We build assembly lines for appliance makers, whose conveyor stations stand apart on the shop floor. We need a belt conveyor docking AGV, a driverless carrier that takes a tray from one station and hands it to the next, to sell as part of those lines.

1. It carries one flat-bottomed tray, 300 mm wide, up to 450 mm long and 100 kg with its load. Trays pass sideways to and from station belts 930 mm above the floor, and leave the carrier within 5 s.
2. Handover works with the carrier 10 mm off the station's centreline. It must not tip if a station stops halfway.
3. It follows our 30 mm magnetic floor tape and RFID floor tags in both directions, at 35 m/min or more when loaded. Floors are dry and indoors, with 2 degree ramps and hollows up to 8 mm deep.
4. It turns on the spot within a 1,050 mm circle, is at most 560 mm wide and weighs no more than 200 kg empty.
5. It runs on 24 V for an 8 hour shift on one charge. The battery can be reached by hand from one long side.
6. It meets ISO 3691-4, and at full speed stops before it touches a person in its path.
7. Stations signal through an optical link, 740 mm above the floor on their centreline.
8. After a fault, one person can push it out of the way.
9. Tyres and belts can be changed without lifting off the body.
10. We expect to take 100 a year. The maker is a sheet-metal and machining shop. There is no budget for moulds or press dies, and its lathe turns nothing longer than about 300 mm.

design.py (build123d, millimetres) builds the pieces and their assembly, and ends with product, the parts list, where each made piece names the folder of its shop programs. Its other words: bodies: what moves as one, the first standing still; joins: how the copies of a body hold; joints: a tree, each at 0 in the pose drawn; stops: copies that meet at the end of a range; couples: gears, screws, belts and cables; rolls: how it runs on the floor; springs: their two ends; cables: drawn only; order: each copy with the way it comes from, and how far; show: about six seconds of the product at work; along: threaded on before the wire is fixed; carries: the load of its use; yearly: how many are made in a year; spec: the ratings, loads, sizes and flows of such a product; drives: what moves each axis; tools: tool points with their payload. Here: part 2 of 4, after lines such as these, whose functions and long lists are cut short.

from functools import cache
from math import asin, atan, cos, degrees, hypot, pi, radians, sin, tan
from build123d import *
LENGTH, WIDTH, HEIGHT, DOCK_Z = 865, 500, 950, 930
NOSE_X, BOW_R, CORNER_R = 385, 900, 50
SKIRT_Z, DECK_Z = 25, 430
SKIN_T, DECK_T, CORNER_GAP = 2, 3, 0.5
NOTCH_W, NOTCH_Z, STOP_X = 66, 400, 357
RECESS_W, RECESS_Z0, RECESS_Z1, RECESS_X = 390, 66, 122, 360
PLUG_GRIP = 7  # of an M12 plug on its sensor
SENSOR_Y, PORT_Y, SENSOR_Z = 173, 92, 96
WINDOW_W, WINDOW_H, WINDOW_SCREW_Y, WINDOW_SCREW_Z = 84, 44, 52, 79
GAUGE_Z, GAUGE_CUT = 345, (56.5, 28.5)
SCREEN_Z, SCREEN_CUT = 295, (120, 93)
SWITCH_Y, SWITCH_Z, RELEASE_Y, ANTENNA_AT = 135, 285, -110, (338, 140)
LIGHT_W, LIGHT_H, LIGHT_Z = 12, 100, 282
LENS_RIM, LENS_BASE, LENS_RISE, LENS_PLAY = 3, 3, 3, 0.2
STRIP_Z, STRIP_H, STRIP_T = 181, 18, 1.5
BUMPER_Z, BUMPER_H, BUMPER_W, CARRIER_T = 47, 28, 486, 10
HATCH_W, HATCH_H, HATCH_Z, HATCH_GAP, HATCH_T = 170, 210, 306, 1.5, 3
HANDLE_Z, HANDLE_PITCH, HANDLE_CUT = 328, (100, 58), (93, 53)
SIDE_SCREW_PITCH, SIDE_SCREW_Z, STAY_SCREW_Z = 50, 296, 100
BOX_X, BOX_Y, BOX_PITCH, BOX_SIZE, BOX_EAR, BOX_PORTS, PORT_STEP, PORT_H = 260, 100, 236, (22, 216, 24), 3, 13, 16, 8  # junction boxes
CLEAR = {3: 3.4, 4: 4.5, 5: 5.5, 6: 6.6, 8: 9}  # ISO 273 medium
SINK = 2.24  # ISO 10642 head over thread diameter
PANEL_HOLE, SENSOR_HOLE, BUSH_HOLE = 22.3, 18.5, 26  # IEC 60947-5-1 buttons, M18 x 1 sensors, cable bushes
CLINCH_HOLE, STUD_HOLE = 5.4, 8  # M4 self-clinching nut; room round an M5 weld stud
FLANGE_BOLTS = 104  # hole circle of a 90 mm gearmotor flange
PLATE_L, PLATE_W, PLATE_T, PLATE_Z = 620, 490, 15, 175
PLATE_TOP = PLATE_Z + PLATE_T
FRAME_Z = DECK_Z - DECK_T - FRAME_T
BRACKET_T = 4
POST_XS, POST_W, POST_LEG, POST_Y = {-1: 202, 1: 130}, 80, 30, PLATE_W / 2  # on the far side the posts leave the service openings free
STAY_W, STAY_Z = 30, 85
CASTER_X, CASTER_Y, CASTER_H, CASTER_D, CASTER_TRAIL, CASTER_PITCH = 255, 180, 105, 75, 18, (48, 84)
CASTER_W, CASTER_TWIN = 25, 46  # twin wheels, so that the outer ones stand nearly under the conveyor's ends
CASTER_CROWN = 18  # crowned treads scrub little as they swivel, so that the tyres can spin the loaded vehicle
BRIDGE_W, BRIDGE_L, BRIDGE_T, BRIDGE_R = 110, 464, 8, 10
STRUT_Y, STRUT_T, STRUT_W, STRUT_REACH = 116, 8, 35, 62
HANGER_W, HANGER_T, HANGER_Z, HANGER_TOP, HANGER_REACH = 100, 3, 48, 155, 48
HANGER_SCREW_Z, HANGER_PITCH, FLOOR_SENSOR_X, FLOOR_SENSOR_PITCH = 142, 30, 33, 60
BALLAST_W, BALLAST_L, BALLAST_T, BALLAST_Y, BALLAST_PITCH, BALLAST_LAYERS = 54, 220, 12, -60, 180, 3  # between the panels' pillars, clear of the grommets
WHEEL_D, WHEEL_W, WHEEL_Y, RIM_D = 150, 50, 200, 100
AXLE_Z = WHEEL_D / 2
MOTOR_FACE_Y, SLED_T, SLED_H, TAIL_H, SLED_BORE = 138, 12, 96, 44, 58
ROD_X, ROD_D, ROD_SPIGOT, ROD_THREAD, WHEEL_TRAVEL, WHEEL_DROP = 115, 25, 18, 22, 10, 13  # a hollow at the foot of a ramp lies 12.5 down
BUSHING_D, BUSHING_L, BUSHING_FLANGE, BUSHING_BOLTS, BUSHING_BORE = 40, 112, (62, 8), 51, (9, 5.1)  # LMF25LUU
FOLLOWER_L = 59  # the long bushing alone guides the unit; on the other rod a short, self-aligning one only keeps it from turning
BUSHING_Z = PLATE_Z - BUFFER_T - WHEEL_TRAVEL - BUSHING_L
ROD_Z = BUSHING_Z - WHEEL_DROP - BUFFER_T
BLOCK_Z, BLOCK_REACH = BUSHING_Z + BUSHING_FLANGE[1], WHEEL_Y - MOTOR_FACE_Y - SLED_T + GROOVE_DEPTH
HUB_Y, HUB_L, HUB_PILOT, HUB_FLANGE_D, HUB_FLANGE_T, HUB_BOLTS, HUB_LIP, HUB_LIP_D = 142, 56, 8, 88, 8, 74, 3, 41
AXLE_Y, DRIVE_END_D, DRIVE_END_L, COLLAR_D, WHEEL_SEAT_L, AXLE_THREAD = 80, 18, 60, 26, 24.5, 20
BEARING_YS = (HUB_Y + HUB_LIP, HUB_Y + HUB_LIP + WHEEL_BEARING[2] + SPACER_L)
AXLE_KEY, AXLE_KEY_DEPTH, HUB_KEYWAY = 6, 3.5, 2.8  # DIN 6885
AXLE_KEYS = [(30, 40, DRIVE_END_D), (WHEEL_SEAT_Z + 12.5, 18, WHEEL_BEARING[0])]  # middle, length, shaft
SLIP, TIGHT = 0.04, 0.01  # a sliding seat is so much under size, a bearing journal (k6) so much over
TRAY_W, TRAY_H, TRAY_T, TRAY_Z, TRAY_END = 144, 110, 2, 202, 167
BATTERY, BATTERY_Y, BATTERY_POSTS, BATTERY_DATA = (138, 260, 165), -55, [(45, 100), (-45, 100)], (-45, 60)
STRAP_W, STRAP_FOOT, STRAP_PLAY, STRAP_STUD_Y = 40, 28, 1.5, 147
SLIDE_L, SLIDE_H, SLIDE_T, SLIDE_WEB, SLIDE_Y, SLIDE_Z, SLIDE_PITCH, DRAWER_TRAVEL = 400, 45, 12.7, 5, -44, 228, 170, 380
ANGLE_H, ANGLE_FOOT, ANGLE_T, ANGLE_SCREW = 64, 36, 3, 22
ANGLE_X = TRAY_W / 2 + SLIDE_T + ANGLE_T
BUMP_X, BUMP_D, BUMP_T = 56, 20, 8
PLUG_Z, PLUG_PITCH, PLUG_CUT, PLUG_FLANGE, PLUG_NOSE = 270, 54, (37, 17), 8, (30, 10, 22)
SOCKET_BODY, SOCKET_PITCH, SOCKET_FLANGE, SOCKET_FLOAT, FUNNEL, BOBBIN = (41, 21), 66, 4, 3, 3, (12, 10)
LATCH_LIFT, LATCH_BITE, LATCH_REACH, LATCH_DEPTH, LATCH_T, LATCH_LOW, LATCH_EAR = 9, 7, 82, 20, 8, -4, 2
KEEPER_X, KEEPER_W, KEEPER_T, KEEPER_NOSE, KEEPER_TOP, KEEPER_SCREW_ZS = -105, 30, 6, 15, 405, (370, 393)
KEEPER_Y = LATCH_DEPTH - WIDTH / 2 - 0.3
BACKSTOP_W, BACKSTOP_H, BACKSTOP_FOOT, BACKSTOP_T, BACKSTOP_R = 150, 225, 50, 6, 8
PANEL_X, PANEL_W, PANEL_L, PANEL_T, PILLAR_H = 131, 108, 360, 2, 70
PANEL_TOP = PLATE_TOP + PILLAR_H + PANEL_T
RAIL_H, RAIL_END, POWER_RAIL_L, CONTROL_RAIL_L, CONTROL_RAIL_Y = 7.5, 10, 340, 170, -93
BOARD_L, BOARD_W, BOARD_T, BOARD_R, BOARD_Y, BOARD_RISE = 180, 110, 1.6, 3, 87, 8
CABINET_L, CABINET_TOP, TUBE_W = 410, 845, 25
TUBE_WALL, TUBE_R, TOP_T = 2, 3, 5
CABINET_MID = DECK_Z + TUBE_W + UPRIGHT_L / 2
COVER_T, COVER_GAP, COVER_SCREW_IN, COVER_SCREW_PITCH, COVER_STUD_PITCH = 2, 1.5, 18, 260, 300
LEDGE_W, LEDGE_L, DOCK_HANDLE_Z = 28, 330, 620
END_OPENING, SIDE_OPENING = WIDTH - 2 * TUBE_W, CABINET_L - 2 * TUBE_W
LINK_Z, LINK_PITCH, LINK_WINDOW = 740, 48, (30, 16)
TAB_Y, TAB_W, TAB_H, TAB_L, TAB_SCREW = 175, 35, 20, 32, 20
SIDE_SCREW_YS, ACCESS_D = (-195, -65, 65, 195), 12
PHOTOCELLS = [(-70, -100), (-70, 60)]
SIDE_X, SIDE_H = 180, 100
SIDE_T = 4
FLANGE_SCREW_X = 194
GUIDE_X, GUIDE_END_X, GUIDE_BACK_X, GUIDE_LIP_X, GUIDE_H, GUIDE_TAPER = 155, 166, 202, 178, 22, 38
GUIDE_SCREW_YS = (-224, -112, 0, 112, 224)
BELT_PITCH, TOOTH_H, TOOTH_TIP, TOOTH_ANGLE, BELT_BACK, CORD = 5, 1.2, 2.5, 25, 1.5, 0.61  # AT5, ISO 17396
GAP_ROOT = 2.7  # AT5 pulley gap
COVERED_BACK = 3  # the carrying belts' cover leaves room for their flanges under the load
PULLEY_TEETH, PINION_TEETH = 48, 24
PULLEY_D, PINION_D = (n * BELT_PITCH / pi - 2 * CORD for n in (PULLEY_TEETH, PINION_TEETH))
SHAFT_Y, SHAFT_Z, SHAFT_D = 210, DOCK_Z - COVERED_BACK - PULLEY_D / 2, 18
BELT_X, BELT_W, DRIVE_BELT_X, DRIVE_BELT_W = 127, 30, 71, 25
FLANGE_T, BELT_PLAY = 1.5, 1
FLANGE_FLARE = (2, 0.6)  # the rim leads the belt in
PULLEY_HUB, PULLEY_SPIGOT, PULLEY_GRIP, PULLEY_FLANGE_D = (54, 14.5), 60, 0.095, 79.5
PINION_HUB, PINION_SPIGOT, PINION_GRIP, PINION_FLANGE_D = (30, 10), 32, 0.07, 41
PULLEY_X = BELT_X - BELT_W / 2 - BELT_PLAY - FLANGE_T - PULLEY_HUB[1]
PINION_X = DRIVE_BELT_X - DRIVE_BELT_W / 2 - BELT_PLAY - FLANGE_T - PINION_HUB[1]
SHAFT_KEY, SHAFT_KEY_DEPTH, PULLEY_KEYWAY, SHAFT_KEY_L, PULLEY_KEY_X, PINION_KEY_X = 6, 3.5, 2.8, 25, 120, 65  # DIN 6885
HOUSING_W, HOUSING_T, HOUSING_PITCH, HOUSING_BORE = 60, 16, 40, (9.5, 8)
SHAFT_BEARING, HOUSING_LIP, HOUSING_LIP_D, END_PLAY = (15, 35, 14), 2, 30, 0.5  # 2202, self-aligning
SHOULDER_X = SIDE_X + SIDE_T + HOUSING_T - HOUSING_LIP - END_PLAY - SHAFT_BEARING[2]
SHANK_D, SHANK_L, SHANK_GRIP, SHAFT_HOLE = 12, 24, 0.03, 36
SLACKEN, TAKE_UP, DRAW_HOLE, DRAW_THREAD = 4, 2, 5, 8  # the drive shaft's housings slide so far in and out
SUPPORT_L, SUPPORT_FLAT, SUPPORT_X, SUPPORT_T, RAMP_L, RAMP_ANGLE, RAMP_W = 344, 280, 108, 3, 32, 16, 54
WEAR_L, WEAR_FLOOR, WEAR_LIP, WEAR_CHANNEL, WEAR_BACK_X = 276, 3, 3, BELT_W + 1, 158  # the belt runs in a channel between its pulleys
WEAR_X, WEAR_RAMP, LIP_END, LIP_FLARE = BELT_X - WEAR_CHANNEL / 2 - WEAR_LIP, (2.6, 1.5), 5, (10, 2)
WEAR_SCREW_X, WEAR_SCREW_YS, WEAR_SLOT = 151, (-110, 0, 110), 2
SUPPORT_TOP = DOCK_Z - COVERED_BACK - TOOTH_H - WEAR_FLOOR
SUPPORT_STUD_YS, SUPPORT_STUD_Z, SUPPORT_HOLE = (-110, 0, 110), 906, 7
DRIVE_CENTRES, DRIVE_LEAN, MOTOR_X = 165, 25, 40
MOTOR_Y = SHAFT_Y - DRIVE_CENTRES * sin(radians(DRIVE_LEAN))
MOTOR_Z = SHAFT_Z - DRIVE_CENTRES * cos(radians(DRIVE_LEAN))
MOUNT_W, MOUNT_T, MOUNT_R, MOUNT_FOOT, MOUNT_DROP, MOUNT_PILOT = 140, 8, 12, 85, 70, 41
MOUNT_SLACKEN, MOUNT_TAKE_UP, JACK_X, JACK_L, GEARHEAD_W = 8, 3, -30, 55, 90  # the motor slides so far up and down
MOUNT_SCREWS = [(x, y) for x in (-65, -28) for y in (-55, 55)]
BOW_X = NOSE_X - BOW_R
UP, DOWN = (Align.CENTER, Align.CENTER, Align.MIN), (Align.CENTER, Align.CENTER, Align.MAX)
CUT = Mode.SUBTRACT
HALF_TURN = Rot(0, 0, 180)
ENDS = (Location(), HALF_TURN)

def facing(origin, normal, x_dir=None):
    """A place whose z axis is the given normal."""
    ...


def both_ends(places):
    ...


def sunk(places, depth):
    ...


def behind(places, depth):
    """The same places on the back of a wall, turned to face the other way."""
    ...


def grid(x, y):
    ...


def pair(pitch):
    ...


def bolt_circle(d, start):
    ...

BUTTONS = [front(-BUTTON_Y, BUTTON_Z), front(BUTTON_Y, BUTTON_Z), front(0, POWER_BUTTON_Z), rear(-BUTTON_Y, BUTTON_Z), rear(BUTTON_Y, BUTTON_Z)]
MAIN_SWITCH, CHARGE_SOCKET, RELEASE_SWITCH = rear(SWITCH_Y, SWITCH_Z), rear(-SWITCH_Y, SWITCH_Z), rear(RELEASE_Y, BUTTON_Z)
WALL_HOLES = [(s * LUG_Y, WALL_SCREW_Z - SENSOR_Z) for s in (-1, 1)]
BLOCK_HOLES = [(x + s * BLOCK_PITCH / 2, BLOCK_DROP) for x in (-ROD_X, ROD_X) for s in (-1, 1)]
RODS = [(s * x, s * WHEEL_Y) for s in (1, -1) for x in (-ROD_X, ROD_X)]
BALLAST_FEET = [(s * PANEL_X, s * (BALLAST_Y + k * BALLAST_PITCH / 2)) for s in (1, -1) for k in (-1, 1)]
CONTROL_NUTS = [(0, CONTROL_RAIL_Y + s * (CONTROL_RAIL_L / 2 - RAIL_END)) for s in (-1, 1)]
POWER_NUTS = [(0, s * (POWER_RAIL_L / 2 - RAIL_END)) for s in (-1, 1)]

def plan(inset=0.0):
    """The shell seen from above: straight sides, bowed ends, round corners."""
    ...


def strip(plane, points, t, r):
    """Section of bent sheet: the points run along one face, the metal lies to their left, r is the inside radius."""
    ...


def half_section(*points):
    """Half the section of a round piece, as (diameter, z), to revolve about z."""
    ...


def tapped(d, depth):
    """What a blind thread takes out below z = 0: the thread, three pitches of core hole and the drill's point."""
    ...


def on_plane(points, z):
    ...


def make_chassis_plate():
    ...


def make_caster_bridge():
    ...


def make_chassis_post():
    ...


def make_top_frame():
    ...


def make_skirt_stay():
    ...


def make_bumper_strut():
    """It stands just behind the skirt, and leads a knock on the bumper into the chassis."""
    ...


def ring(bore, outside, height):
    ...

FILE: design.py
def make_guide():
    a, cap = WIDTH / 2, HEIGHT - CABINET_TOP - SIDE_H
    with BuildPart() as part:
        with BuildSketch():
            Polygon((GUIDE_END_X, -a), (GUIDE_BACK_X, -a), (GUIDE_BACK_X, a), (GUIDE_END_X, a), (GUIDE_X, a - GUIDE_TAPER), (GUIDE_X, GUIDE_TAPER - a), align=None)
        extrude(amount=-GUIDE_H)
        with Locations((GUIDE_LIP_X, 0, -cap)):
            Box(GUIDE_BACK_X - GUIDE_LIP_X, WIDTH, GUIDE_H, align=(Align.MIN, Align.CENTER, Align.MAX), mode=CUT)
        with Locations(*[(FLANGE_SCREW_X, y) for y in GUIDE_SCREW_YS]):
            CounterSinkHole(CLEAR[4] / 2, SINK * 4 / 2, counter_sink_angle=90)
    return part.part


def make_belt_support():
    t, h, reach, a = SUPPORT_T, SUPPORT_TOP - CABINET_TOP, SIDE_X - SUPPORT_X, SUPPORT_FLAT / 2
    run, fall = RAMP_L * cos(radians(RAMP_ANGLE)), RAMP_L * sin(radians(RAMP_ANGLE))
    with BuildPart() as part:
        extrude(strip(Plane.XZ, [(0, 0), (0, h), (-reach, h)], t, BRACKET_T), a - 2 * t, both=True)
        Box(t, SUPPORT_L, h - 4 * t, align=(Align.MAX, Align.CENTER, Align.MIN))
        extrude(strip(Plane.YZ.offset(-reach), [(a + run, h - fall), (a, h), (-a, h), (-a - run, h - fall)], t, BRACKET_T), RAMP_W, dir=(1, 0, 0))
        with Locations(Plane.YZ), Locations(*[(y, SUPPORT_STUD_Z - CABINET_TOP) for y in SUPPORT_STUD_YS]):
            Hole(SUPPORT_HOLE / 2, 2 * t)
        with on_plane([(WEAR_SCREW_X - SIDE_X, y) for y in WEAR_SCREW_YS], h):
            Hole(4 / 2, t)
    return part.part


def make_wear_strip():  # its lips stay under the belt's back, and its outer screws sit in slots so that it can grow
    a, inner, outer, (run, flare) = WEAR_L / 2 - LIP_END, WEAR_CHANNEL / 2, WEAR_CHANNEL / 2 + WEAR_LIP, LIP_FLARE
    with BuildPart() as part:
        with BuildSketch(Plane.YZ.offset(WEAR_X - BELT_X)):
            Polygon((0, 0), (WEAR_L / 2, 0), (WEAR_L / 2, WEAR_FLOOR - WEAR_RAMP[1]), (WEAR_L / 2 - WEAR_RAMP[0], WEAR_FLOOR), (0, WEAR_FLOOR), align=None)
            mirror(about=Plane.YZ)
        extrude(amount=WEAR_BACK_X - WEAR_X)
        with BuildSketch(Plane.XY.offset(WEAR_FLOOR)):
            Polygon((outer, -a), (outer, a), (inner + flare, a), (inner, a - run), (inner, run - a), (inner + flare, -a), align=None)
            mirror(about=Plane.YZ)
        extrude(amount=WEAR_LIP)
        with BuildSketch(), Locations((WEAR_SCREW_X - BELT_X, 0)):
            Circle(CLEAR[4] / 2)
            with Locations(*[(0, y) for y in WEAR_SCREW_YS[::2]]):
                SlotCenterToCenter(WEAR_SLOT, CLEAR[4], rotation=90)
        extrude(amount=WEAR_FLOOR, mode=CUT)
    return part.part


def make_bearing_housing():  # it slides over its bearing, and the lips of two housings keep the shaft between them
    bore, floor = SHAFT_BEARING[1], HOUSING_T - HOUSING_LIP
    with BuildPart() as part:
        with BuildSketch():
            RectangleRounded(HOUSING_W, HOUSING_W, 2)
        extrude(amount=HOUSING_T)
        revolve(half_section((0, 0), (bore + 1, 0), (bore, 0.5), (bore, floor), (HOUSING_LIP_D, floor), (HOUSING_LIP_D, HOUSING_T), (0, HOUSING_T)), mode=CUT)
        with on_plane(grid(HOUSING_PITCH, HOUSING_PITCH), HOUSING_T):
            CounterBoreHole(CLEAR[5] / 2, HOUSING_BORE[0] / 2, HOUSING_BORE[1])
        with Locations(facing((HOUSING_W / 2, 0, FLANGE_SCREW_X - SIDE_X - SIDE_T), (1, 0, 0))):  # for the draw screw
            add(tapped(4, DRAW_THREAD), mode=CUT)
    return part.part


def conveyor_shaft(keys):  # too long for the lathe, so its journals are turned apart and pressed in
    core, floor = SHANK_D - 0.25, -SHANK_L - 3
    with BuildPart() as part:
        Cylinder((SHAFT_D - 0.05) / 2, 2 * SHOULDER_X)
        bore = revolve(half_section((0, 0), (SHANK_D, 0), (SHANK_D, floor + 0.5), (core, floor + 0.5), (core, floor), (0, floor - 0.3 * core)), mode=Mode.PRIVATE)
        with Locations(Location(), Rot(180, 0, 0)), Locations((0, 0, SHOULDER_X)):
            add(bore, mode=CUT)
        with BuildSketch(Plane.YZ.offset(SHAFT_D / 2 - SHAFT_KEY_DEPTH)), Locations(*[(0, z) for z in keys]):
            SlotOverall(SHAFT_KEY_L, SHAFT_KEY, rotation=90)
        extrude(amount=SHAFT_KEY, mode=CUT)
    return part.part


def make_shaft_journal():
    bore, _, width = SHAFT_BEARING
    seat, shank_d = bore + TIGHT, SHANK_D + SHANK_GRIP
    with BuildPart() as part:
        revolve(half_section((0, -SHANK_L), (shank_d - 1, -SHANK_L), (shank_d, 0.5 - SHANK_L), (shank_d, 0), (seat, 0), (seat, width - 0.5), (seat - 1, width), (0, width)))
    return part.part


def make_drive_shaft():
    return conveyor_shaft((-PULLEY_KEY_X, PINION_KEY_X, PULLEY_KEY_X))


def make_idler_shaft():
    return conveyor_shaft((-PULLEY_KEY_X, PULLEY_KEY_X))


def toothed_pulley(teeth, outside, belt, hub, seat, screw):
    (hub_d, hub_l), face = hub, belt + 2 * BELT_PLAY
    start, end = hub_l + FLANGE_T, hub_l + 2 * FLANGE_T + face
    root, spread = outside / 2 - TOOTH_H, 2 * TOOTH_H * tan(radians(TOOTH_ANGLE))
    with BuildPart() as part:
        revolve(half_section((SHAFT_D, 0.5), (SHAFT_D + 1, 0), (hub_d - 1, 0), (hub_d, 0.5), (hub_d, hub_l), (seat - 0.6, hub_l), (seat, hub_l + 0.3), (seat, start),
                             (outside, start), (outside, start + face), (seat, start + face), (seat, end - 0.3), (seat - 0.6, end), (SHAFT_D + 1, end), (SHAFT_D, end - 0.5)))
        with BuildSketch(Plane.XY.offset(start)), PolarLocations(root, teeth, 180 / teeth):
            Polygon((0, -GAP_ROOT / 2), (2 * TOOTH_H, -GAP_ROOT / 2 - spread), (2 * TOOTH_H, GAP_ROOT / 2 + spread), (0, GAP_ROOT / 2), align=None)
        extrude(amount=face, mode=CUT)
        Box(SHAFT_D / 2 + PULLEY_KEYWAY, SHAFT_KEY, end, align=(Align.MIN, Align.CENTER, Align.MIN), mode=CUT)  # DIN 6885 keyway
        with Locations(facing((0, 0, hub_l / 2), (0, 1, 0))):
            Cylinder(screw / 2, hub_d, align=UP, mode=CUT)
    return part.part


@cache
def make_belt_pulley():
    return toothed_pulley(PULLEY_TEETH, PULLEY_D, BELT_W, PULLEY_HUB, PULLEY_SPIGOT + PULLEY_GRIP, 6)


@cache
def make_drive_pulley():
    return toothed_pulley(PINION_TEETH, PINION_D, DRIVE_BELT_W, PINION_HUB, PINION_SPIGOT + PINION_GRIP, 4)


def make_belt_pulley_flange():
    rise, flare = FLANGE_FLARE
    with BuildPart() as part:
        revolve(half_section((PULLEY_SPIGOT, 0), (PULLEY_FLANGE_D, 0), (PULLEY_FLANGE_D, FLANGE_T - flare), (PULLEY_FLANGE_D - 2 * rise, FLANGE_T), (PULLEY_SPIGOT, FLANGE_T)))
    return part.part


def make_drive_pulley_flange():
    return ring(PINION_SPIGOT, PINION_FLANGE_D, FLANGE_T)


def make_motor_bracket():
    t, top, slide = MOUNT_T, CABINET_TOP - TOP_T - MOTOR_Z, MOUNT_SLACKEN + MOUNT_TAKE_UP
    with BuildPart() as part:
        extrude(strip(Plane.XZ, [(t, -MOUNT_DROP), (t, top), (t - MOUNT_FOOT, top)], t, MOUNT_R), MOUNT_W / 2, both=True)
        with BuildSketch(Plane.YZ), Locations((0, slide / 2 - MOUNT_TAKE_UP)):
            SlotCenterToCenter(slide, MOUNT_PILOT, rotation=90)
            with Locations(*bolt_circle(FLANGE_BOLTS, 45 - DRIVE_LEAN)):  # the belt leaves midway between two screws
                SlotCenterToCenter(slide, CLEAR[8], rotation=90)
        extrude(amount=t, mode=CUT)
        with on_plane(MOUNT_SCREWS, top):
            Hole(CLEAR[5] / 2, t)
        with Locations((JACK_X, 0, top)):
            Hole(8 / 2, t)
    return part.part


# ======== Standard parts

def hex_socket(across_flats, z):
    with BuildSketch(Plane.XY.offset(z)) as sketch:
        RegularPolygon(across_flats / 2, 6, major_radius=False)
    return sketch.sketch


def shank(d, length):
    tip = min(0.12 * d, 0.6)
    return (0, -length), (d - 2 * tip, -length), (d, tip - length)


@cache
def cap_screw(d, length):
    head, key = {3: (5.5, 2.5), 4: (7, 3), 5: (8.5, 4), 6: (10, 5), 8: (13, 6)}[d]  # ISO 4762
    with BuildPart() as part:
        revolve(half_section(*shank(d, length), (d, 0), (head, 0), (head, 0.9 * d), (0.9 * head, d), (0, d)))
        extrude(hex_socket(key, d), -0.55 * d, mode=CUT)
    return part.part


@cache
def button_screw(d, length):
    head, key = {3: (5.7, 2), 4: (7.6, 2.5), 5: (9.5, 3), 6: (10.5, 4)}[d]  # ISO 7380
    h = 0.55 * d
    with BuildPart() as part:
        with BuildSketch(Plane.XZ):
            with BuildLine():
                Polyline((0.2 * head, h), (0, h), *[(x / 2, z) for x, z in shank(d, length)], (d / 2, 0), (head / 2, 0), (head / 2, 0.15 * h))
                RadiusArc((head / 2, 0.15 * h), (0.2 * head, h), -0.6 * head)
            make_face()
        revolve()
        extrude(hex_socket(key, h), -0.6 * h, mode=CUT)
    return part.part


@cache
def sunk_screw(d, length):
    with BuildPart() as part:  # ISO 10642
        revolve(half_section(*shank(d, length), (d, -(SINK - 1) * d / 2), (SINK * d, 0), (0, 0)))
        extrude(hex_socket({4: 2.5, 5: 3, 8: 5}[d], 0), -0.44 * d, mode=CUT)
    return part.part


@cache
def set_screw(d, length):
    with BuildPart() as part:  # ISO 4026
        revolve(half_section(*shank(d, length), (d, 0), (0, 0)))
        extrude(hex_socket(d / 2, 0), -0.39 * length, mode=CUT)
    return part.part


@cache
def nut(d, across_flats, height, collar=0.0):
    with BuildPart() as part:
        extrude(hex_socket(across_flats, 0), height)
        if collar:
            Cylinder(0.44 * across_flats, height + collar, align=UP)
        Hole(d / 2)
    return part.part


def make_lock_nut():
    return nut(5, 8, 4.7, 1.5)  # ISO 7040 M5


def make_handle_nut():
    return nut(4, 7, 3.2, 1.8)  # ISO 10511 M4


@cache
def make_clinch_nut():
    with BuildPart() as part:
        revolve(half_section((4, -0.9), (CLINCH_HOLE, -0.9), (CLINCH_HOLE, 0), (7.9, 0), (7.9, 2), (4, 2)))
    return part.part


@cache
def make_flange_nut():
    with BuildPart() as part:  # DIN 6926 M5
        add(nut(5, 8, 5, 2))
        add(ring(5, 11.8, 1))
    return part.part


@cache
def make_washer_screw():
    with BuildPart() as part:  # ISO 4762 M4x12 with an ISO 10673 washer
        with Locations((0, 0, 0.8)):
            add(cap_screw(4, 12))
        Cylinder(9 / 2, 0.8, align=UP)
    return part.part


def make_panel_nut():
    return nut(22, 25, 4)


@cache
def make_sensor_nut():
    with BuildPart() as part:
        Cylinder(13, 4, align=UP)
        with PolarLocations(13.4, 12):
            Cylinder(1, 4, align=UP, mode=CUT)
        Hole(9)
    return part.part


@cache
def make_clinch_stud():
    with BuildPart() as part:
        revolve(half_section((0, 0), (5, 0), (5, 14.4), (3.8, 15), (0, 15)))
    return part.part


@cache
def weld_stud(length):
    with BuildPart() as part:  # ISO 13918
        revolve(half_section((0, 0), (6.5, 0), (6.5, 0.8), (5, 0.8), (5, length - 0.6), (3.8, length), (0, length)))
    return part.part


@cache
def make_pillar():
    with BuildPart() as part:
        extrude(hex_socket(8, 0), PILLAR_H)
        revolve(half_section(*shank(5, 8), (5, 0), (0, 0)))
        with Locations((0, 0, PILLAR_H)):
            Hole(5 / 2, 10)
    return part.part


@cache
def parallel_key(width, length):
    """DIN 6885 A, standing on x = 0, along z."""
    with BuildPart() as part:
        with BuildSketch(Plane.YZ):
            SlotOverall(length, width, rotation=90)
        extrude(amount=width)
    return part.part


@cache
def circlip(inner, outer, t, eye):
    """DIN 471 and 472: an open ring with two eyes for the pliers, eye being their distance from the axis."""
    with BuildPart() as part:
        with BuildSketch():
            Circle(outer / 2)
            Circle(inner / 2, mode=CUT)
            Rectangle(outer, 0.12 * outer, align=(Align.MIN, Align.CENTER), mode=CUT)
            with PolarLocations(eye, 2, -14, 56):
                Circle(2.2)
                Circle(1, mode=CUT)
        extrude(amount=t)
    return part.part


@cache
def bearing_ring(size, outer):  # balls and seals are left out
    bore, outside, width = size
    track = round(bore + 0.32 * (outside - bore), 1)
    if not outer:
        return ring(bore, track, width)
    with BuildPart() as part:
        revolve(half_section((track + 0.6, 0), (outside - 0.6, 0), (outside, 0.3), (outside, width - 0.3), (outside - 0.6, width), (track + 0.6, width)))
    return part.part


@cache
def linear_bushing(length):  # its balls are left out
    (flange, t), bore = BUSHING_FLANGE, ROD_D + SLIP
    with BuildPart() as part:
        revolve(half_section((bore, 0), (flange, 0), (flange, t), (BUSHING_D, t), (BUSHING_D, length - 0.5), (BUSHING_D - 1, length), (bore, length)))
        with Locations(Rot(180, 0, 0)), Locations(*bolt_circle(BUSHING_BOLTS, 45)):
            CounterBoreHole(CLEAR[5] / 2, BUSHING_BORE[0] / 2, BUSHING_BORE[1], t)
    return part.part


@cache
def make_cable_bush():
    with BuildPart() as part:
        revolve(half_section((21, 2), (30, 2), (30, 0), (BUSH_HOLE + 0.8, 0), (BUSH_HOLE + 0.8, -16), (BUSH_HOLE - 1, -17), (21, -17)))
    return part.part


# ======== Bought units

def make_tyre():  # tread and steel band as one solid
    with BuildPart() as part:
        Cylinder(WHEEL_D / 2, WHEEL_W)
        fillet(part.edges().filter_by(GeomType.CIRCLE), 5)
        Hole(RIM_D / 2)
        chamfer(part.edges().filter_by(GeomType.CIRCLE).filter_by(lambda e: abs(e.radius - RIM_D / 2) < 0.01), 1)
    return part.part


WHEEL_MOTOR_Z, HOOD_X, PLUG_RISE = -66, -85, 62
WHEEL_PLUGS = [(26, 70, -80), (15, 45, -48)]  # M23 for the motor, M12 for brake and safety encoder: diameter, length, place


def make_wheel_gearmotor():  # drawn with its two plugs in place
    along = Plane((-55, 0, WHEEL_MOTOR_Z), (0, 1, 0), (-1, 0, 0))
    with BuildPart() as part:
        with BuildSketch(), Locations((-5, 0)):  # gearbox
            RectangleRounded(100, 90, 6)
        extrude(amount=-110)
        Cylinder((SLED_BORE - SLIP) / 2, 3, align=UP)
        with BuildSketch(along) as stator:
            Rectangle(86, 86)
            chamfer(stator.vertices(), 12)
        extrude(amount=80)
        with Locations(along):
            Cylinder(38, 113, align=UP)  # brake
            Cylinder(28, 127, align=UP)  # encoder
        with Locations((HOOD_X, -PLUG_RISE + 4, WHEEL_MOTOR_Z)):
            Box(35, 36, 60, align=(Align.MAX, Align.CENTER, Align.CENTER))  # terminal hood
        for d, length, z in WHEEL_PLUGS:
            with Locations(facing((HOOD_X, -PLUG_RISE, z), (1, 0, 0))):
                Cylinder(d / 2, length, align=UP)
        Hole(15.2)
        with Locations((0, 0, -55)):
            Cylinder(30.2, 20.2, mode=CUT)  # room for the output gear
        with Locations(*bolt_circle(FLANGE_BOLTS, 45)):
            Cylinder(8 / 2, 17, align=DOWN, mode=CUT)
    return part.part


def make_wheel_gearmotor_output():
    with BuildPart() as part:
        revolve(half_section((DRIVE_END_D, 1), (30, 1), (30, -45), (60, -45), (60, -65), (30, -65), (30, -110), (DRIVE_END_D, -110)))
        Box(DRIVE_END_D / 2 + HUB_KEYWAY, AXLE_KEY, 240, align=(Align.MIN, Align.CENTER, Align.CENTER), mode=CUT)
    return part.part


BELT_MOTOR_LEAD = (-55, -85)


def make_conveyor_gearmotor():
    with BuildPart() as part:
        with BuildSketch():  # flange
            RectangleRounded(GEARHEAD_W, GEARHEAD_W, 6)
        extrude(amount=-18)
        Cylinder(GEARHEAD_W / 2, 60, align=DOWN)  # gearhead
        Cylinder(44, 112, align=DOWN)  # stator
        Cylinder(35, 146, align=DOWN)  # brake
        Cylinder(20, 3, align=UP)
        with Locations(facing((BELT_MOTOR_LEAD[0], 0, BELT_MOTOR_LEAD[1]), (-1, 0, 0))):
            Cylinder(8, 12, align=DOWN)  # socket
        Hole(SHAFT_D / 2 + 0.05, 30)
        with Locations((0, 0, -17.9)):
            Cylinder(25.2, 12.1, align=DOWN, mode=CUT)  # room for the output gear
        with Locations(*bolt_circle(FLANGE_BOLTS, 45)):
            Cylinder(8 / 2, 16, align=DOWN, mode=CUT)
    return part.part


def make_conveyor_gearmotor_output():
    with BuildPart() as part:
        revolve(half_section((0, -29.9), (50, -29.9), (50, -18), (SHAFT_D - SLIP, -18), (SHAFT_D - SLIP, 41.5), (SHAFT_D - 1, 42), (0, 42)))
        with Locations((SHAFT_D / 2 - SHAFT_KEY_DEPTH, 0, PINION_KEY_X - MOTOR_X)):
            add(parallel_key(SHAFT_KEY, SHAFT_KEY_L), mode=CUT)
    return part.part


@cache
def toothed_belt(teeth, centres, width, back, phase):
    """An endless AT5 belt round two like pulleys at x = 0 and x = centres; its teeth lie in their gaps."""
    r = teeth * BELT_PITCH / pi / 2
    base = TOOTH_TIP / 2 + TOOTH_H * tan(radians(TOOTH_ANGLE))
    tooth = [(-base, 0.02 - CORD), (-TOOTH_TIP / 2, -CORD - TOOTH_H), (TOOTH_TIP / 2, -CORD - TOOTH_H), (base, 0.02 - CORD)]

    def along(s, rise):
        half, s = divmod(s, centres + pi * r)
        turn = max(s - centres, 0) / r
        x, y = min(s, centres) + (r + rise) * sin(turn), (r + rise) * cos(turn)
        return (centres - x, -y) if half % 2 else (x, y)

    with BuildPart() as part:
        with BuildSketch():
            with Locations((centres / 2, 0)):
                SlotCenterToCenter(centres, 2 * (r - CORD + back))
            Polygon(*[along(phase + k * BELT_PITCH + s, rise) for k in range(round(2 * centres / BELT_PITCH) + teeth) for s, rise in tooth][::-1], align=None, mode=CUT)
        extrude(amount=width / 2, both=True)
    return part.part


def make_carrying_belt():
    return toothed_belt(PULLEY_TEETH, 2 * SHAFT_Y, BELT_W, COVERED_BACK, BELT_PITCH / 2)


def make_drive_belt():
    return toothed_belt(PINION_TEETH, DRIVE_CENTRES, DRIVE_BELT_W, BELT_BACK, BELT_PITCH * ((90 - DRIVE_LEAN) * PINION_TEETH / 360 - 0.5) % BELT_PITCH)


@cache
def make_caster_plate():
    with BuildPart() as part:
        with BuildSketch():
            RectangleRounded(70, 104, 8)
            with Locations(*grid(*CASTER_PITCH)):
                Circle(CLEAR[8] / 2, mode=CUT)
        extrude(amount=-4)
        Cylinder(27, 10, align=DOWN)
        Cylinder(8, 20, align=DOWN)  # king pin
        with Locations((0, 0, -19.2)):
            Cylinder(12, 3, align=DOWN)
    return part.part


@cache
def make_caster_fork():
    axle, hub = CASTER_D / 2 - CASTER_H, CASTER_W - 6 + 0.2
    with BuildPart() as part:
        with Locations((0, 0, -10.1)):
            Cylinder(27, 16, align=DOWN)
        with BuildSketch(Plane.XZ) as leg:
            Polygon((-22, -24), (CASTER_TRAIL - 14, axle - 13), (CASTER_TRAIL + 14, axle - 13), (CASTER_TRAIL + 14, axle + 14), (22, -24), align=None)
            fillet(leg.vertices().group_by(Axis.Y)[0], 9)
        extrude(amount=8, both=True)
        with Locations(facing((CASTER_TRAIL, 0, axle), (0, 1, 0))):
            Cylinder(6, CASTER_TWIN + hub)
            Cylinder(9, CASTER_TWIN - hub)
            with Locations(*[(0, 0, s * ((CASTER_TWIN + hub) / 2 + 1)) for s in (-1, 1)]):
                Cylinder(9, 2)
        Hole(8.1, 20)
        with Locations((0, 0, -19.1)):
            Cylinder(12.2, 3.3, align=DOWN, mode=CUT)  # room for the king pin's head
    return part.part


@cache
def make_caster_wheel():
    centre = CASTER_D / 2 - CASTER_CROWN
    with BuildPart() as part:
        with BuildSketch(Plane.XZ):
            with Locations((centre, 0)):
                Circle(CASTER_CROWN)
                Rectangle(2 * CASTER_CROWN, CASTER_W, mode=Mode.INTERSECT)
            Rectangle(centre, CASTER_W, align=(Align.MIN, Align.CENTER))
        revolve()
        with Locations((0, 0, CASTER_W / 2 - 1.5), (0, 0, 1.5 - CASTER_W / 2)):
            Cylinder(27, 3, mode=CUT)
        Hole(6.05)
    return part.part


def make_safety_edge():
    inner, outer, a = BOW_R + CARRIER_T, LENGTH / 2 - BOW_X, BUMPER_H / 2 - 1
    with BuildPart() as part:
        with BuildSketch(Plane.XZ.rotated((0, 0, -20))) as section:
            Polygon((inner, -a), (outer, -a), (outer, a), (inner, a), align=None)
            fillet(section.vertices().group_by(Axis.X)[-1], 8)
        revolve(revolution_arc=40)
        Box(4 * BOW_R, BUMPER_W + 2, BUMPER_H, mode=Mode.INTERSECT)
    return part.part


def make_rub_strip():
    with BuildPart() as part:
        with BuildSketch():
            add(plan(-STRIP_T))
            add(plan(), mode=CUT)
            with Locations((0, WIDTH / 2)):
                Rectangle(0.5, 4 * STRIP_T, mode=CUT)
        extrude(amount=STRIP_H)
    return part.part


@cache
def make_pull_handle():
    with BuildPart() as part:
        with BuildSketch():
            RectangleRounded(116, 70, 4)
            with Locations(*grid(*HANDLE_PITCH)):
                Circle(CLEAR[4] / 2, mode=CUT)
        extrude(amount=2)
        with BuildSketch():
            RectangleRounded(HANDLE_CUT[0] - 1, HANDLE_CUT[1] - 1, 4)
        extrude(amount=-18)
        with BuildSketch(Plane.XY.offset(2)):
            RectangleRounded(89, 49, 3)
        extrude(amount=-1.2, mode=CUT)
        with BuildSketch(Plane.XY.offset(2)):
            RectangleRounded(75, 30, 2)
        extrude(amount=-18.5, mode=CUT)
        with BuildSketch(Plane.XY.offset(-1)), Locations((0, 4.75)):  # room for the fingertips
            RectangleRounded(75, 39.5, 2)
        extrude(amount=-15.5, mode=CUT)
        with Locations((0, 18, -15)):  # window for a latch's finger bar
            Box(52, 13, 5, align=DOWN, mode=CUT)
    return part.part


def make_drawer_latch():  # its spring is left out
    back, wall = LATCH_DEPTH + LATCH_T + 2, 11
    with BuildPart() as part:
        with BuildSketch(Plane.XY.offset(-HATCH_T)):
            RectangleRounded(116, 70, 4)
            RectangleRounded(*HANDLE_CUT, 4, mode=CUT)
            with Locations(*grid(*HANDLE_PITCH)):
                Circle(CLEAR[4] / 2, mode=CUT)
        extrude(amount=-LATCH_EAR)
        with Locations((0, 6, -back)):
            Box(116, 32, back - HATCH_T, align=UP)
            with Locations((0, 0, 1.9)):
                Box(116 - 2 * wall, 32, back, align=UP, mode=CUT)
        with Locations((0, LATCH_LOW, 0.1 - LATCH_DEPTH)):
            Box(116, 12 + LATCH_LIFT, LATCH_T + 0.2, align=(Align.CENTER, Align.MIN, Align.MAX), mode=CUT)
    return part.part


def make_drawer_latch_bolt():  # the fingers lift it as they pull, and it slams shut over its bevel
    front, back, low = -LATCH_DEPTH, -LATCH_DEPTH - LATCH_T, LATCH_LOW
    with BuildPart() as part:
        with BuildSketch(Plane.YZ.offset(-LATCH_REACH)):
            Polygon((low, front), (low, front - 1), (low + LATCH_BITE + 1, back), (low + 12, back), (low + 12, front), align=None)
        extrude(amount=LATCH_REACH + 56)
        with Locations((0, low, front)):
            Box(93.8, 19, LATCH_T, align=(Align.CENTER, Align.MIN, Align.MAX))
        with Locations((0, low + 19, front)):  # finger bar
            Box(50, 3, 16, align=(Align.CENTER, Align.MAX, Align.MIN))
    return part.part


@cache
def panel_part(head, rise, depth, thread=22):
    """A round part for a panel hole: bezel above z = 0, fine thread and a plug's socket below."""
    with BuildPart() as part:
        revolve(half_section((0, -depth), (thread - 8, -depth), (thread - 8, 8 - depth), (thread - 2, 8 - depth), (thread - 2, -14), (thread, -14), (thread, 0),
                             (head, 0), (head, rise - 1), (head - 2, rise), (0, rise)))
    return part.part


def make_push_button():
    with BuildPart() as part:
        add(panel_part(26, 2, 32))
        with Locations((0, 0, 1)):
            add(ring(18, 20, 1), mode=CUT)
    return part.part


def make_stop_button():
    return panel_part(30, 8, 36)


def make_stop_mushroom():
    with BuildPart() as part:
        revolve(half_section((0, 8), (26, 8), (26, 20), (38, 23), (38, 37), (0, 37)))
        fillet(part.edges().filter_by(GeomType.CIRCLE).sort_by(Axis.Z)[-1], 4)
        with Locations((0, 0, 36.5)):
            add(ring(22, 26, 0.5), mode=CUT)
    return part.part


def make_main_switch():
    with BuildPart() as part:
        add(panel_part(40, 5, 40))
        with BuildSketch():
            SlotOverall(36, 10, rotation=90)
        extrude(amount=20)
    return part.part


def make_key_switch():  # drawn with its key out
    with BuildPart() as part:
        add(panel_part(30, 9, 40))
        Cylinder(8, 11, align=UP)
        with Locations((0, 0, 11)):
            Box(2, 8, 9, align=DOWN, mode=CUT)
    return part.part


def make_charging_socket():
    with BuildPart() as part:
        add(panel_part(30, 10, 30))
        with Locations((0, 0, 10)):
            with PolarLocations(4.5, 3):  # the contacts lie deep in their holes
                Cylinder(1.6, 14, align=DOWN, mode=CUT)
        with Locations((0, 0, -2)):
            add(ring(16, 19, 12), mode=CUT)
    return part.part


def make_antenna():
    return panel_part(44, 14, 24)


def make_sounder():
    with BuildPart() as part:
        add(panel_part(21, 1.5, 30, 18))
        with Locations((0, 0, 1.5)), PolarLocations(4, 6):
            Cylinder(0.8, 3, align=DOWN, mode=CUT)
    return part.part


@cache
def make_barrel_sensor():
    with BuildPart() as part:
        revolve(half_section((0, -32), (12, -32), (12, -24), (18, -24), (18, 7.5), (17, 8), (14, 8), (14, 7), (0, 7)))
    return part.part


@cache
def sensor_plug(angled):  # M12, IEC 61076-2-101
    with BuildPart() as part:
        Cylinder(14.5 / 2, 23 if angled else 30, align=DOWN)
        with Locations(facing((0, 0, -17), (1, 0, 0)) if angled else facing((0, 0, -14), (0, 0, -1))):
            Cylinder(5, 28, align=UP)
        Cylinder(12 / 2, PLUG_GRIP, align=DOWN, mode=CUT)
    return part.part

def panel_meter(cut, bezel, rise, depth, window):
    """A display that snaps into the bowed skin, its foam gasket as fitted."""
    w, h = cut[0] - 0.5, cut[1] - 0.5
    with BuildPart() as part:
        with BuildSketch(Plane.XY.offset(rise)):
            RectangleRounded(*bezel, 1.5)
        extrude(amount=-rise - 4)
        with Locations(facing((0, 0, -BOW_R), (0, 1, 0))):
            Cylinder(BOW_R, 2 * bezel[1], rotation=(0, 0, 180), mode=CUT)
        with BuildSketch():
            RectangleRounded(w, h, 1)
        extrude(amount=-depth)
        for s in (-1, 1):
            with BuildSketch(Plane.YZ):
                Polygon((s * h / 2, -SKIN_T - 0.05), (s * (h / 2 + 0.75), -SKIN_T - 0.05), (s * h / 2, -SKIN_T - 6), align=None)
            extrude(amount=5, both=True)
        with Locations((0, 0, rise)):
            Box(bezel[0] - 4, bezel[1] - 4, 0.3, align=DOWN, mode=CUT)  # the face lies within a narrow rim
            Box(*window, 1, align=DOWN, mode=CUT)
        with Locations((0, 0, -depth)):
            Box(16, 8, 6, align=DOWN)  # socket
    return part.part


GAUGE_WINDOW, SCREEN_WINDOW = (43, 13), (95, 54)


def make_battery_gauge():
    return panel_meter(GAUGE_CUT, (60, 32), 2, 20, GAUGE_WINDOW)


def make_touch_screen():
    return panel_meter(SCREEN_CUT, (128, 102), 4, 28, SCREEN_WINDOW)


@cache
def block(length, width, height):
    with BuildPart() as part:
        Box(length, width, height, align=UP)
    return part.part


def make_battery():
    with BuildPart() as part:
        Box(*BATTERY, align=UP)
        fillet(part.edges(), 4)
        with on_plane([*BATTERY_POSTS, BATTERY_DATA], BATTERY[2]):
            Cylinder(8, 6, align=UP)
    return part.part


def make_battery_plug():
    *nose, length = PLUG_NOSE
    with BuildPart() as part:
        with BuildSketch():
            RectangleRounded(PLUG_PITCH + 12, 24, 4)
            with GridLocations(PLUG_PITCH, 0, 2, 1):
                Circle(4 / 2, mode=CUT)
        extrude(amount=-PLUG_FLANGE)
        with BuildSketch(Plane.XY.offset(TRAY_T)):
            RectangleRounded(PLUG_CUT[0] - 1, PLUG_CUT[1] - 1, 2)
        extrude(amount=-16)
        with BuildSketch(Plane.XY.offset(TRAY_T)):
            RectangleRounded(*nose, 2)
        extrude(amount=length)
        chamfer(part.edges().group_by(Axis.Z)[-1], 1.5)
    return part.part


def make_battery_socket():  # its funnel finds the plug from 4 off centre, and the rubber mounts let it follow
    mouth, cavity = BOBBIN[1] + BACKSTOP_T + BUMP_T / 2, [side + 1 for side in PLUG_NOSE[:2]]
    with BuildPart() as part:
        with BuildSketch():
            RectangleRounded(SOCKET_PITCH + 14, 24, 4)
            with GridLocations(SOCKET_PITCH, 0, 2, 1):
                Circle(CLEAR[4] / 2, mode=CUT)
        extrude(amount=-SOCKET_FLANGE)
        with BuildSketch(Plane.XY.offset(mouth)):
            RectangleRounded(*SOCKET_BODY, 3)
        extrude(amount=-mouth - 12)
        with BuildSketch(Plane.XY.offset(mouth)):
            RectangleRounded(*cavity, 2)
        extrude(amount=-PLUG_NOSE[2], mode=CUT)
        chamfer(part.faces().sort_by(Axis.Z)[-1].inner_wires()[0].edges(), FUNNEL)
    return part.part


@cache
def make_rubber_mount():
    with BuildPart() as part:
        revolve(half_section(*shank(4, BACKSTOP_T), (4, 0), (BOBBIN[0], 0), BOBBIN, (4, BOBBIN[1]), (4, BOBBIN[1] - 5), (0, BOBBIN[1] - 5)))
    return part.part


SLIDE_RAIL_H, SLIDE_LUG = 35, (SLIDE_L - DRAWER_TRAVEL) / 2


@cache
def make_slide_channel():  # the slide's balls and middle member are left out
    with BuildPart() as part:
        Box(SLIDE_L, SLIDE_H, SLIDE_T - 0.7, align=UP)
        with Locations((0, 0, SLIDE_WEB)):
            Box(SLIDE_L, SLIDE_RAIL_H + 0.2, SLIDE_T, align=UP, mode=CUT)
        with Locations(((SLIDE_LUG - SLIDE_L) / 2, 0, SLIDE_WEB)):
            Box(SLIDE_LUG, SLIDE_RAIL_H + 0.2, SLIDE_T - 2 * SLIDE_WEB - 0.2, align=UP)  # end stop
        with GridLocations(SLIDE_PITCH, 0, 3, 1):
            Hole(4 / 2)
    return part.part


@cache
def make_slide_rail():
    with BuildPart() as part:
        with Locations((0, 0, SLIDE_T)):
            Box(SLIDE_L, SLIDE_RAIL_H, SLIDE_WEB, align=DOWN)
        with Locations(((SLIDE_L - SLIDE_LUG) / 2, 0, SLIDE_T)):
            Box(SLIDE_LUG, SLIDE_RAIL_H, SLIDE_T - SLIDE_WEB - 0.2, align=DOWN)  # end stop
        with GridLocations(2 * SLIDE_PITCH, 0, 2, 1):
            Hole(4 / 2)
    return part.part


@cache
def make_bump_stop():
    with BuildPart() as part:
        Cylinder(BUMP_D / 2, BUMP_T, align=UP)
        Cylinder(4 / 2, 5, align=UP, mode=CUT)
    return part.part


def floor_sensor(length, width):
    with BuildPart() as part:
        Box(length, width, 20, align=DOWN)
        fillet(part.edges().filter_by(Axis.Z), 4)
        with GridLocations(0, FLOOR_SENSOR_PITCH, 1, 2):
            Cylinder(4 / 2, 10, align=DOWN, mode=CUT)
        with Locations(facing((0, width / 2, -10), (0, 1, 0))):
            Cylinder(6, 10, align=UP)  # socket
    return part.part


def make_tape_sensor():
    return floor_sensor(28, 160)


def make_tag_reader():
    return floor_sensor(60, 90)


def make_docking_link():
    with BuildPart() as part:
        Box(LINK_PITCH + 12, 44, 20, align=UP)
        fillet(part.edges().filter_by(Axis.Z), 3)
        with GridLocations(LINK_PITCH, 0, 2, 1):
            Cylinder(4 / 2, 10, align=UP, mode=CUT)
        with Locations(facing((0, -22, 12), (0, -1, 0))):
            Cylinder(5, 8, align=UP)  # socket
    return part.part


@cache
def make_junction_box():
    width, _, height = BOX_SIZE
    with BuildPart() as part:
        with BuildSketch():
            RectangleRounded(width, BOX_PITCH + 20, 4)
            with GridLocations(0, BOX_PITCH, 1, 2):
                Circle(CLEAR[5] / 2, mode=CUT)
        extrude(amount=BOX_EAR)
        Box(*BOX_SIZE, align=UP)
        with Locations((0, 0, height)), GridLocations(0, PORT_STEP, 1, BOX_PORTS):
            Cylinder(6, PORT_H, align=UP)
    return part.part


def din_rail(length):  # IEC 60715
    with BuildPart() as part:
        with BuildSketch(Plane.XZ):
            Polygon((0, 0), (13.5, 0), (13.5, 6.5), (17.5, 6.5), (17.5, RAIL_H), (12.5, RAIL_H), (12.5, 1), (0, 1), align=None)
            mirror(about=Plane.YZ)
        extrude(amount=length / 2, both=True)
        with GridLocations(0, length - 2 * RAIL_END, 1, 2):
            Hole(CLEAR[4] / 2)
    return part.part


@cache
def rail_unit(width, length, height, ways):
    """Switchgear that clips on the DIN rail, its top at z = 0, with a row of terminals on each shoulder."""
    with BuildPart() as part:
        with BuildSketch(Plane.XZ):
            Polygon((0, 0), (17.55, 0), (17.55, -1.05), (17, -1.05), (17.6, -4), (19, -4), (19, 0), (length / 2, 0), (length / 2, height - 18), (length / 2 - 16, height - 18),
                    (length / 2 - 16, height), (0, height), align=None)
            mirror(about=Plane.YZ)
        extrude(amount=width / 2, both=True)
        with Locations((0, 0, height - 18)), GridLocations(length - 16, width / ways, 2, ways):
            Cylinder(min(width / ways / 2 - 1, 3.5), 1.5, align=DOWN, mode=CUT)
    return part.part


FUSE, CONTACTOR, PRECHARGE, TERMINALS, BRANCHES, DRIVER = (18, 80, 62, 1), (45, 78, 86, 3), (18, 80, 62, 1), (52, 60, 46, 6), (40, 80, 56, 6), (30, 90, 86, 3)
SIGNALS, CONVERTER, SAFETY, RADIO = (42, 70, 50, 6), (32, 90, 86, 3), (67.5, 100, 86, 7), (23, 80, 70, 2)


# ======== Where the copies stand

def at(place):
    return tuple(place.position)


def spot(place, x=0.0, y=0.0, z=0.0):
    """A point given in a place's own axes."""
    return tuple((place * Pos(x, y, z)).position)


def way(place, x=0, y=0, z=1):
    return tuple(round(v, 6) for v in Vector(spot(place, x, y, z)) - place.position)


def upright(points, z):
    return [Pos(x, y, z) for x, y in points]


def hanging(points, z):
    return [facing((x, y, z), (0, 0, -1)) for x, y in points]


def on(places, points, z=0.0):
    return [place * Pos(x, y, z) for place in places for x, y in points]


def on_axle(y, x=0.0):
    """Left and right: z outward along the axle or a line beside it."""
    return both_ends([facing((x, y, AXLE_Z), (0, 1, 0))])


def on_shaft(x, y, z=SHAFT_Z, outward=1):
    """z along a conveyor shaft, x (the keyway) up."""
    return facing((x, y, z), (outward, 0, 0), (0, 0, 1))


CASTERS = [Pos(x, y, CASTER_H) for x in (CASTER_X, -CASTER_X) for y in (CASTER_Y, -CASTER_Y)]
CASTER_AXLES = [place * facing((CASTER_TRAIL, s * CASTER_TWIN / 2, CASTER_D / 2 - CASTER_H), (0, 1, 0)) for place in CASTERS for s in (-1, 1)]
CASTER_SCREWS = behind(on(CASTERS, grid(*CASTER_PITCH)), 4)
POSTS = [end * Pos(k * POST_XS[s], -POST_Y, PLATE_TOP) for end, s in zip(ENDS, (-1, 1)) for k in (-1, 1)]
STRUTS = both_ends([facing((PLATE_L / 2, y + STRUT_T / 2, 0), (0, -1, 0)) for y in (-STRUT_Y, STRUT_Y)])
BALLAST = both_ends([Pos(PANEL_X, BALLAST_Y, PLATE_TOP + k * BALLAST_T) for k in range(BALLAST_LAYERS)])
BALLAST_SCREWS = upright(BALLAST_FEET, PLATE_TOP + BALLAST_LAYERS * BALLAST_T)
HANGERS = [*both_ends([Pos(CASTER_X + BRIDGE_W / 2 + HANGER_T, 0, HANGER_Z) * HALF_TURN]), Pos(CASTER_X - BRIDGE_W / 2 - HANGER_T, 0, HANGER_Z)]
HANGER_SCREWS = [hanger * facing((0, y, HANGER_SCREW_Z - HANGER_Z), (-1, 0, 0)) for hanger in HANGERS for y in (-HANGER_PITCH / 2, HANGER_PITCH / 2)]
FLOOR_SENSORS = on(HANGERS, [(FLOOR_SENSOR_X, 0)])
FLOOR_SENSOR_SCREWS = on(FLOOR_SENSORS, [(0, -FLOOR_SENSOR_PITCH / 2), (0, FLOOR_SENSOR_PITCH / 2)], HANGER_T)

BLOCKS = both_ends([Pos(x, WHEEL_Y, BLOCK_Z) for x in (-ROD_X, ROD_X)])
BLOCK_SCREWS = behind(on(on_axle(MOTOR_FACE_Y), BLOCK_HOLES), 0)
BUSHINGS = sunk(BLOCKS, BUSHING_FLANGE[1])
BUSHING_SCREWS = behind(on(BUSHINGS, bolt_circle(BUSHING_BOLTS, 45)), -BUSHING_BORE[1])
ROD_CAPS = upright(RODS, PLATE_TOP) + hanging(RODS, ROD_Z)
WHEEL_BEARINGS = both_ends([facing((0, y, AXLE_Z), (0, 1, 0)) for y in BEARING_YS])
GEARBOX_KEYS, WHEEL_KEYS = (on(on_axle(AXLE_Y), [(d / 2 - AXLE_KEY_DEPTH, 0)], z) for z, _, d in AXLE_KEYS)
HUB_SCREWS = on(on_axle(HUB_Y), bolt_circle(HUB_BOLTS, 0), HUB_PILOT + HUB_FLANGE_T)
GEARBOX_SCREWS = on(on_axle(MOTOR_FACE_Y), bolt_circle(FLANGE_BOLTS, 45), SLED_T)
BUFFERS = [Pos(x, y, BUSHING_Z + length + WHEEL_TRAVEL) for (x, y), length in zip(RODS, (BUSHING_L, FOLLOWER_L) * 2)] + upright(RODS, ROD_Z)

WALLS = both_ends([facing((RECESS_X, 0, SENSOR_Z), (1, 0, 0))])
SENSORS = [wall * Pos(x, 0, z) for wall in WALLS for x, z in ((-SENSOR_Y, 0), (0, -SKIN_T), (SENSOR_Y, 0))]
SENSOR_PLUGS = [sensor * Pos(0, 0, PLUG_GRIP - 32) * Rot(0, 0, turn) for sensor, turn in zip(SENSORS, (0, 0, 180) * 2)]
WALL_SCREWS = on(WALLS, WALL_HOLES)
SOUNDERS = on(WALLS, [(PORT_Y, 0)])
LOAD_SENSORS = upright(PHOTOCELLS, CABINET_TOP)
SENSOR_NUTS = [*SENSORS, *LOAD_SENSORS, *(behind([s], t)[0] for s, t in zip(SENSORS, (SKIN_T, DECK_T, SKIN_T) * 2)), *behind(LOAD_SENSORS, TOP_T), *behind(SOUNDERS, SKIN_T)]
WINDOW_SCREWS = on(WALLS, [(s * WINDOW_SCREW_Y, WINDOW_SCREW_Z - SENSOR_Z) for s in (-1, 1)])
STOPS = both_ends([Pos(STOP_X, 0, NOTCH_Z)])
ANTENNA = Pos(*ANTENNA_AT, DECK_Z)
PANEL_NUTS = [*behind([*BUTTONS, MAIN_SWITCH, CHARGE_SOCKET, RELEASE_SWITCH], SKIN_T + 0.08), *behind(STOPS, SKIN_T), *behind([ANTENNA], DECK_T)]
LENS_DEPTH = CORNER_R - ((CORNER_R - SKIN_T) ** 2 - (LIGHT_W / 2 + LENS_RIM) ** 2) ** 0.5
BUMPERS = both_ends([Pos(BOW_X, 0, BUMPER_Z)])
BOXES = [Pos(0, BOX_Y) * place for place in both_ends([Pos(BOX_X, 0, PLATE_TOP)])]
SHIMS = [facing(middle, (0, s, 0), along) for s in (-1, 1)
         for middle, along in (((-POST_XS[s], s * POST_Y, SIDE_SCREW_Z), (s, 0, 0)), ((0, s * POST_Y, STAY_SCREW_Z - SIDE_SCREW_PITCH / 2), (0, 0, 1)))]
HANDLES = [facing((0, -WIDTH / 2, HANDLE_Z), (0, -1, 0)), HALF_TURN * facing((0, -WIDTH / 2, DOCK_HANDLE_Z), (0, -1, 0))]
HANDLE_SCREWS = on(HANDLES, grid(*HANDLE_PITCH), 2)
HANDLE_NUTS = [place for handle, t in zip(HANDLES, (HATCH_T + LATCH_EAR, COVER_T)) for place in behind(on([handle], grid(*HANDLE_PITCH)), t)]

ANGLES = [Pos(ANGLE_X, SLIDE_Y, PLATE_TOP) * HALF_TURN, Pos(-ANGLE_X, SLIDE_Y, PLATE_TOP)]
SLIDES = [facing((s * (ANGLE_X - ANGLE_T), SLIDE_Y, SLIDE_Z), (-s, 0, 0)) for s in (1, -1)]
SLIDE_HOLES = [(k * SLIDE_PITCH, 0) for k in (-1, 0, 1)]
SLIDE_SCREWS, TRAY_SCREWS = behind(on(SLIDES, SLIDE_HOLES), ANGLE_T), on(SLIDES, SLIDE_HOLES[::2], SLIDE_T + TRAY_T)
PLUG = facing((0, TRAY_END - TRAY_T, PLUG_Z), (0, 1, 0))
BACKSTOP = facing((0, TRAY_END + BUMP_T, PLUG_Z), (0, -1, 0))
SOCKET = BACKSTOP * Pos(0, 0, -BACKSTOP_T - BOBBIN[1])
BUMP_STOPS = on([BACKSTOP], pair(2 * BUMP_X))
KEEPER = facing((KEEPER_X, KEEPER_Y, 0), (0, -1, 0))
KEEPER_SCREWS = behind(on([KEEPER], [(0, z) for z in KEEPER_SCREW_ZS]), 0)
PACK = Pos(0, BATTERY_Y, TRAY_Z + TRAY_T)
STRAP_STUDS = on([PACK], [(0, -STRAP_STUD_Y), (0, STRAP_STUD_Y)], -TRAY_T)

CONTROL, POWER = Pos(-PANEL_X, 0, PANEL_TOP), Pos(PANEL_X, 0, PANEL_TOP)
BOARD = CONTROL * Pos(0, BOARD_Y, BOARD_RISE) * Rot(0, 0, 90)
RAIL_SCREWS = on([CONTROL], CONTROL_NUTS) + on([POWER], POWER_NUTS)


def on_rail(panel, y):
    return panel * Pos(0, y, RAIL_H)


RAIL_ZS = (DECK_Z + TUBE_W / 2, CABINET_TOP - TOP_T - TUBE_W / 2)
RAIL_X, SIDE_RAIL_Y = (CABINET_L - TUBE_W) / 2, (WIDTH - TUBE_W) / 2
SIDE_RAILS = [end * Pos(0, SIDE_RAIL_Y, z) for z in RAIL_ZS for end in ENDS]
CROSS_RAILS = [end * facing((RAIL_X, 0, z), (0, 0, s), (0, -s, 0)) for z, s in zip(RAIL_ZS, (-1, 1)) for end in ENDS]
UPRIGHTS = both_ends([facing((RAIL_X, SIDE_RAIL_Y, CABINET_MID), (0, 1, 0), (0, 0, 1)), facing((RAIL_X, -SIDE_RAIL_Y, CABINET_MID), (1, 0, 0), (0, 0, 1))])
END_PANELS = both_ends([facing((-CABINET_L / 2, 0, CABINET_MID), (1, 0, 0))])
SIDE_PANEL, DOCK_PANEL = both_ends([facing((0, -WIDTH / 2, CABINET_MID), (0, 1, 0), (-1, 0, 0))])
PANELS = [*((panel, END_OPENING) for panel in END_PANELS), (SIDE_PANEL, SIDE_OPENING), (DOCK_PANEL, SIDE_OPENING)]
LEDGES = [panel * end * Pos(opening / 2, 0, COVER_T) for panel, opening in PANELS for end in ENDS]
COVER_STUDS = [place for panel, opening in PANELS[:3] for place in on([panel], grid(opening - 2 * COVER_SCREW_IN, COVER_STUD_PITCH), COVER_T)]
DOCK_PINS = on([DOCK_PANEL * Pos(0, COVER_STUD_PITCH / 2)], pair(SIDE_OPENING - 2 * COVER_SCREW_IN), COVER_T)
LINK = DOCK_PANEL * Pos(0, LINK_Z - CABINET_MID, COVER_T)
TABS = both_ends([Pos(CABINET_L / 2, y, DECK_Z) for y in (-TAB_Y, TAB_Y)])

SIDES = both_ends([facing((SIDE_X, 0, CABINET_TOP + SIDE_H / 2), (1, 0, 0))])
CONVEYOR_SCREWS = hanging([(s * FLANGE_SCREW_X, y) for s in (1, -1) for y in SIDE_SCREW_YS], CABINET_TOP - TOP_T - TUBE_WALL)
SUPPORT_STUDS = both_ends([facing((SIDE_X, y, SUPPORT_STUD_Z), (-1, 0, 0)) for y in SUPPORT_STUD_YS])
WEAR_STRIPS = both_ends([Pos(BELT_X, 0, SUPPORT_TOP)])
WEAR_SCREWS = on(WEAR_STRIPS, [(WEAR_SCREW_X - BELT_X, y) for y in WEAR_SCREW_YS], WEAR_FLOOR)
HOUSINGS = [facing((s * (SIDE_X + SIDE_T), y, SHAFT_Z), (s, 0, 0)) for s in (1, -1) for y in (SHAFT_Y, -SHAFT_Y)]
SHAFT_BEARINGS = sunk(HOUSINGS, SIDE_X + SIDE_T - SHOULDER_X)
DRAW_SCREWS = [facing((s * FLANGE_SCREW_X, WIDTH / 2, SHAFT_Z), (0, 1, 0)) for s in (1, -1)]
HOUSING_HOLES = on(HOUSINGS, grid(HOUSING_PITCH, HOUSING_PITCH))
PULLEYS = [on_shaft(s * PULLEY_X, y, outward=s) for y in (SHAFT_Y, -SHAFT_Y) for s in (1, -1)]
PINIONS = [on_shaft(PINION_X, SHAFT_Y), on_shaft(PINION_X, MOTOR_Y, MOTOR_Z)]
MOTOR = on_shaft(MOTOR_X, MOTOR_Y, MOTOR_Z)
MOTOR_CASE = MOTOR * Rot(0, 0, -DRIVE_LEAN)
MOTOR_SCREWS = on([MOTOR_CASE], bolt_circle(FLANGE_BOLTS, 45), MOUNT_T)
SHAFT_KEYS = on([*(on_shaft(s * PULLEY_KEY_X, y) for y in (SHAFT_Y, -SHAFT_Y) for s in (1, -1)), on_shaft(PINION_KEY_X, SHAFT_Y), on_shaft(PINION_KEY_X, MOTOR_Y, MOTOR_Z)],
                [(SHAFT_D / 2 - SHAFT_KEY_DEPTH, 0)])
PULLEY_SCREWS = [place * facing((0, SHAFT_D / 2 - 0.02 + 16, PULLEY_HUB[1] / 2), (0, 1, 0)) for place in PULLEYS]
PINION_SCREWS = [place * facing((0, SHAFT_D / 2 - 0.02 + 6, PINION_HUB[1] / 2), (0, 1, 0)) for place in PINIONS]


def flanges(places, hub, belt):
    """Two on each pulley, both facing the belt."""
    return [place * Pos(0, 0, hub[1] + z) * Rot(turn, 0, 0) for place in places for z, turn in ((0, 0), (2 * FLANGE_T + belt + 2 * BELT_PLAY, 180))]


if __name__ == "__main__":
    assembly = Compound(children=[
        Pos(0, 0, PLATE_Z) * make_chassis_plate(),  # Chassis plate-1
        *[p * make_caster_bridge() for p in both_ends([Pos(CASTER_X, 0, CASTER_H)])],  # Caster bridge
        *[p * make_chassis_post() for p in POSTS],  # Chassis post
        Pos(0, 0, FRAME_Z) * make_top_frame(),  # Top frame-1
        *[p * make_skirt_stay() for p in both_ends([facing((0, BRACKET_T - POST_Y, STAY_Z), (0, -1, 0))])],  # Skirt stay
        *[p * make_bumper_strut() for p in STRUTS],  # Bumper strut
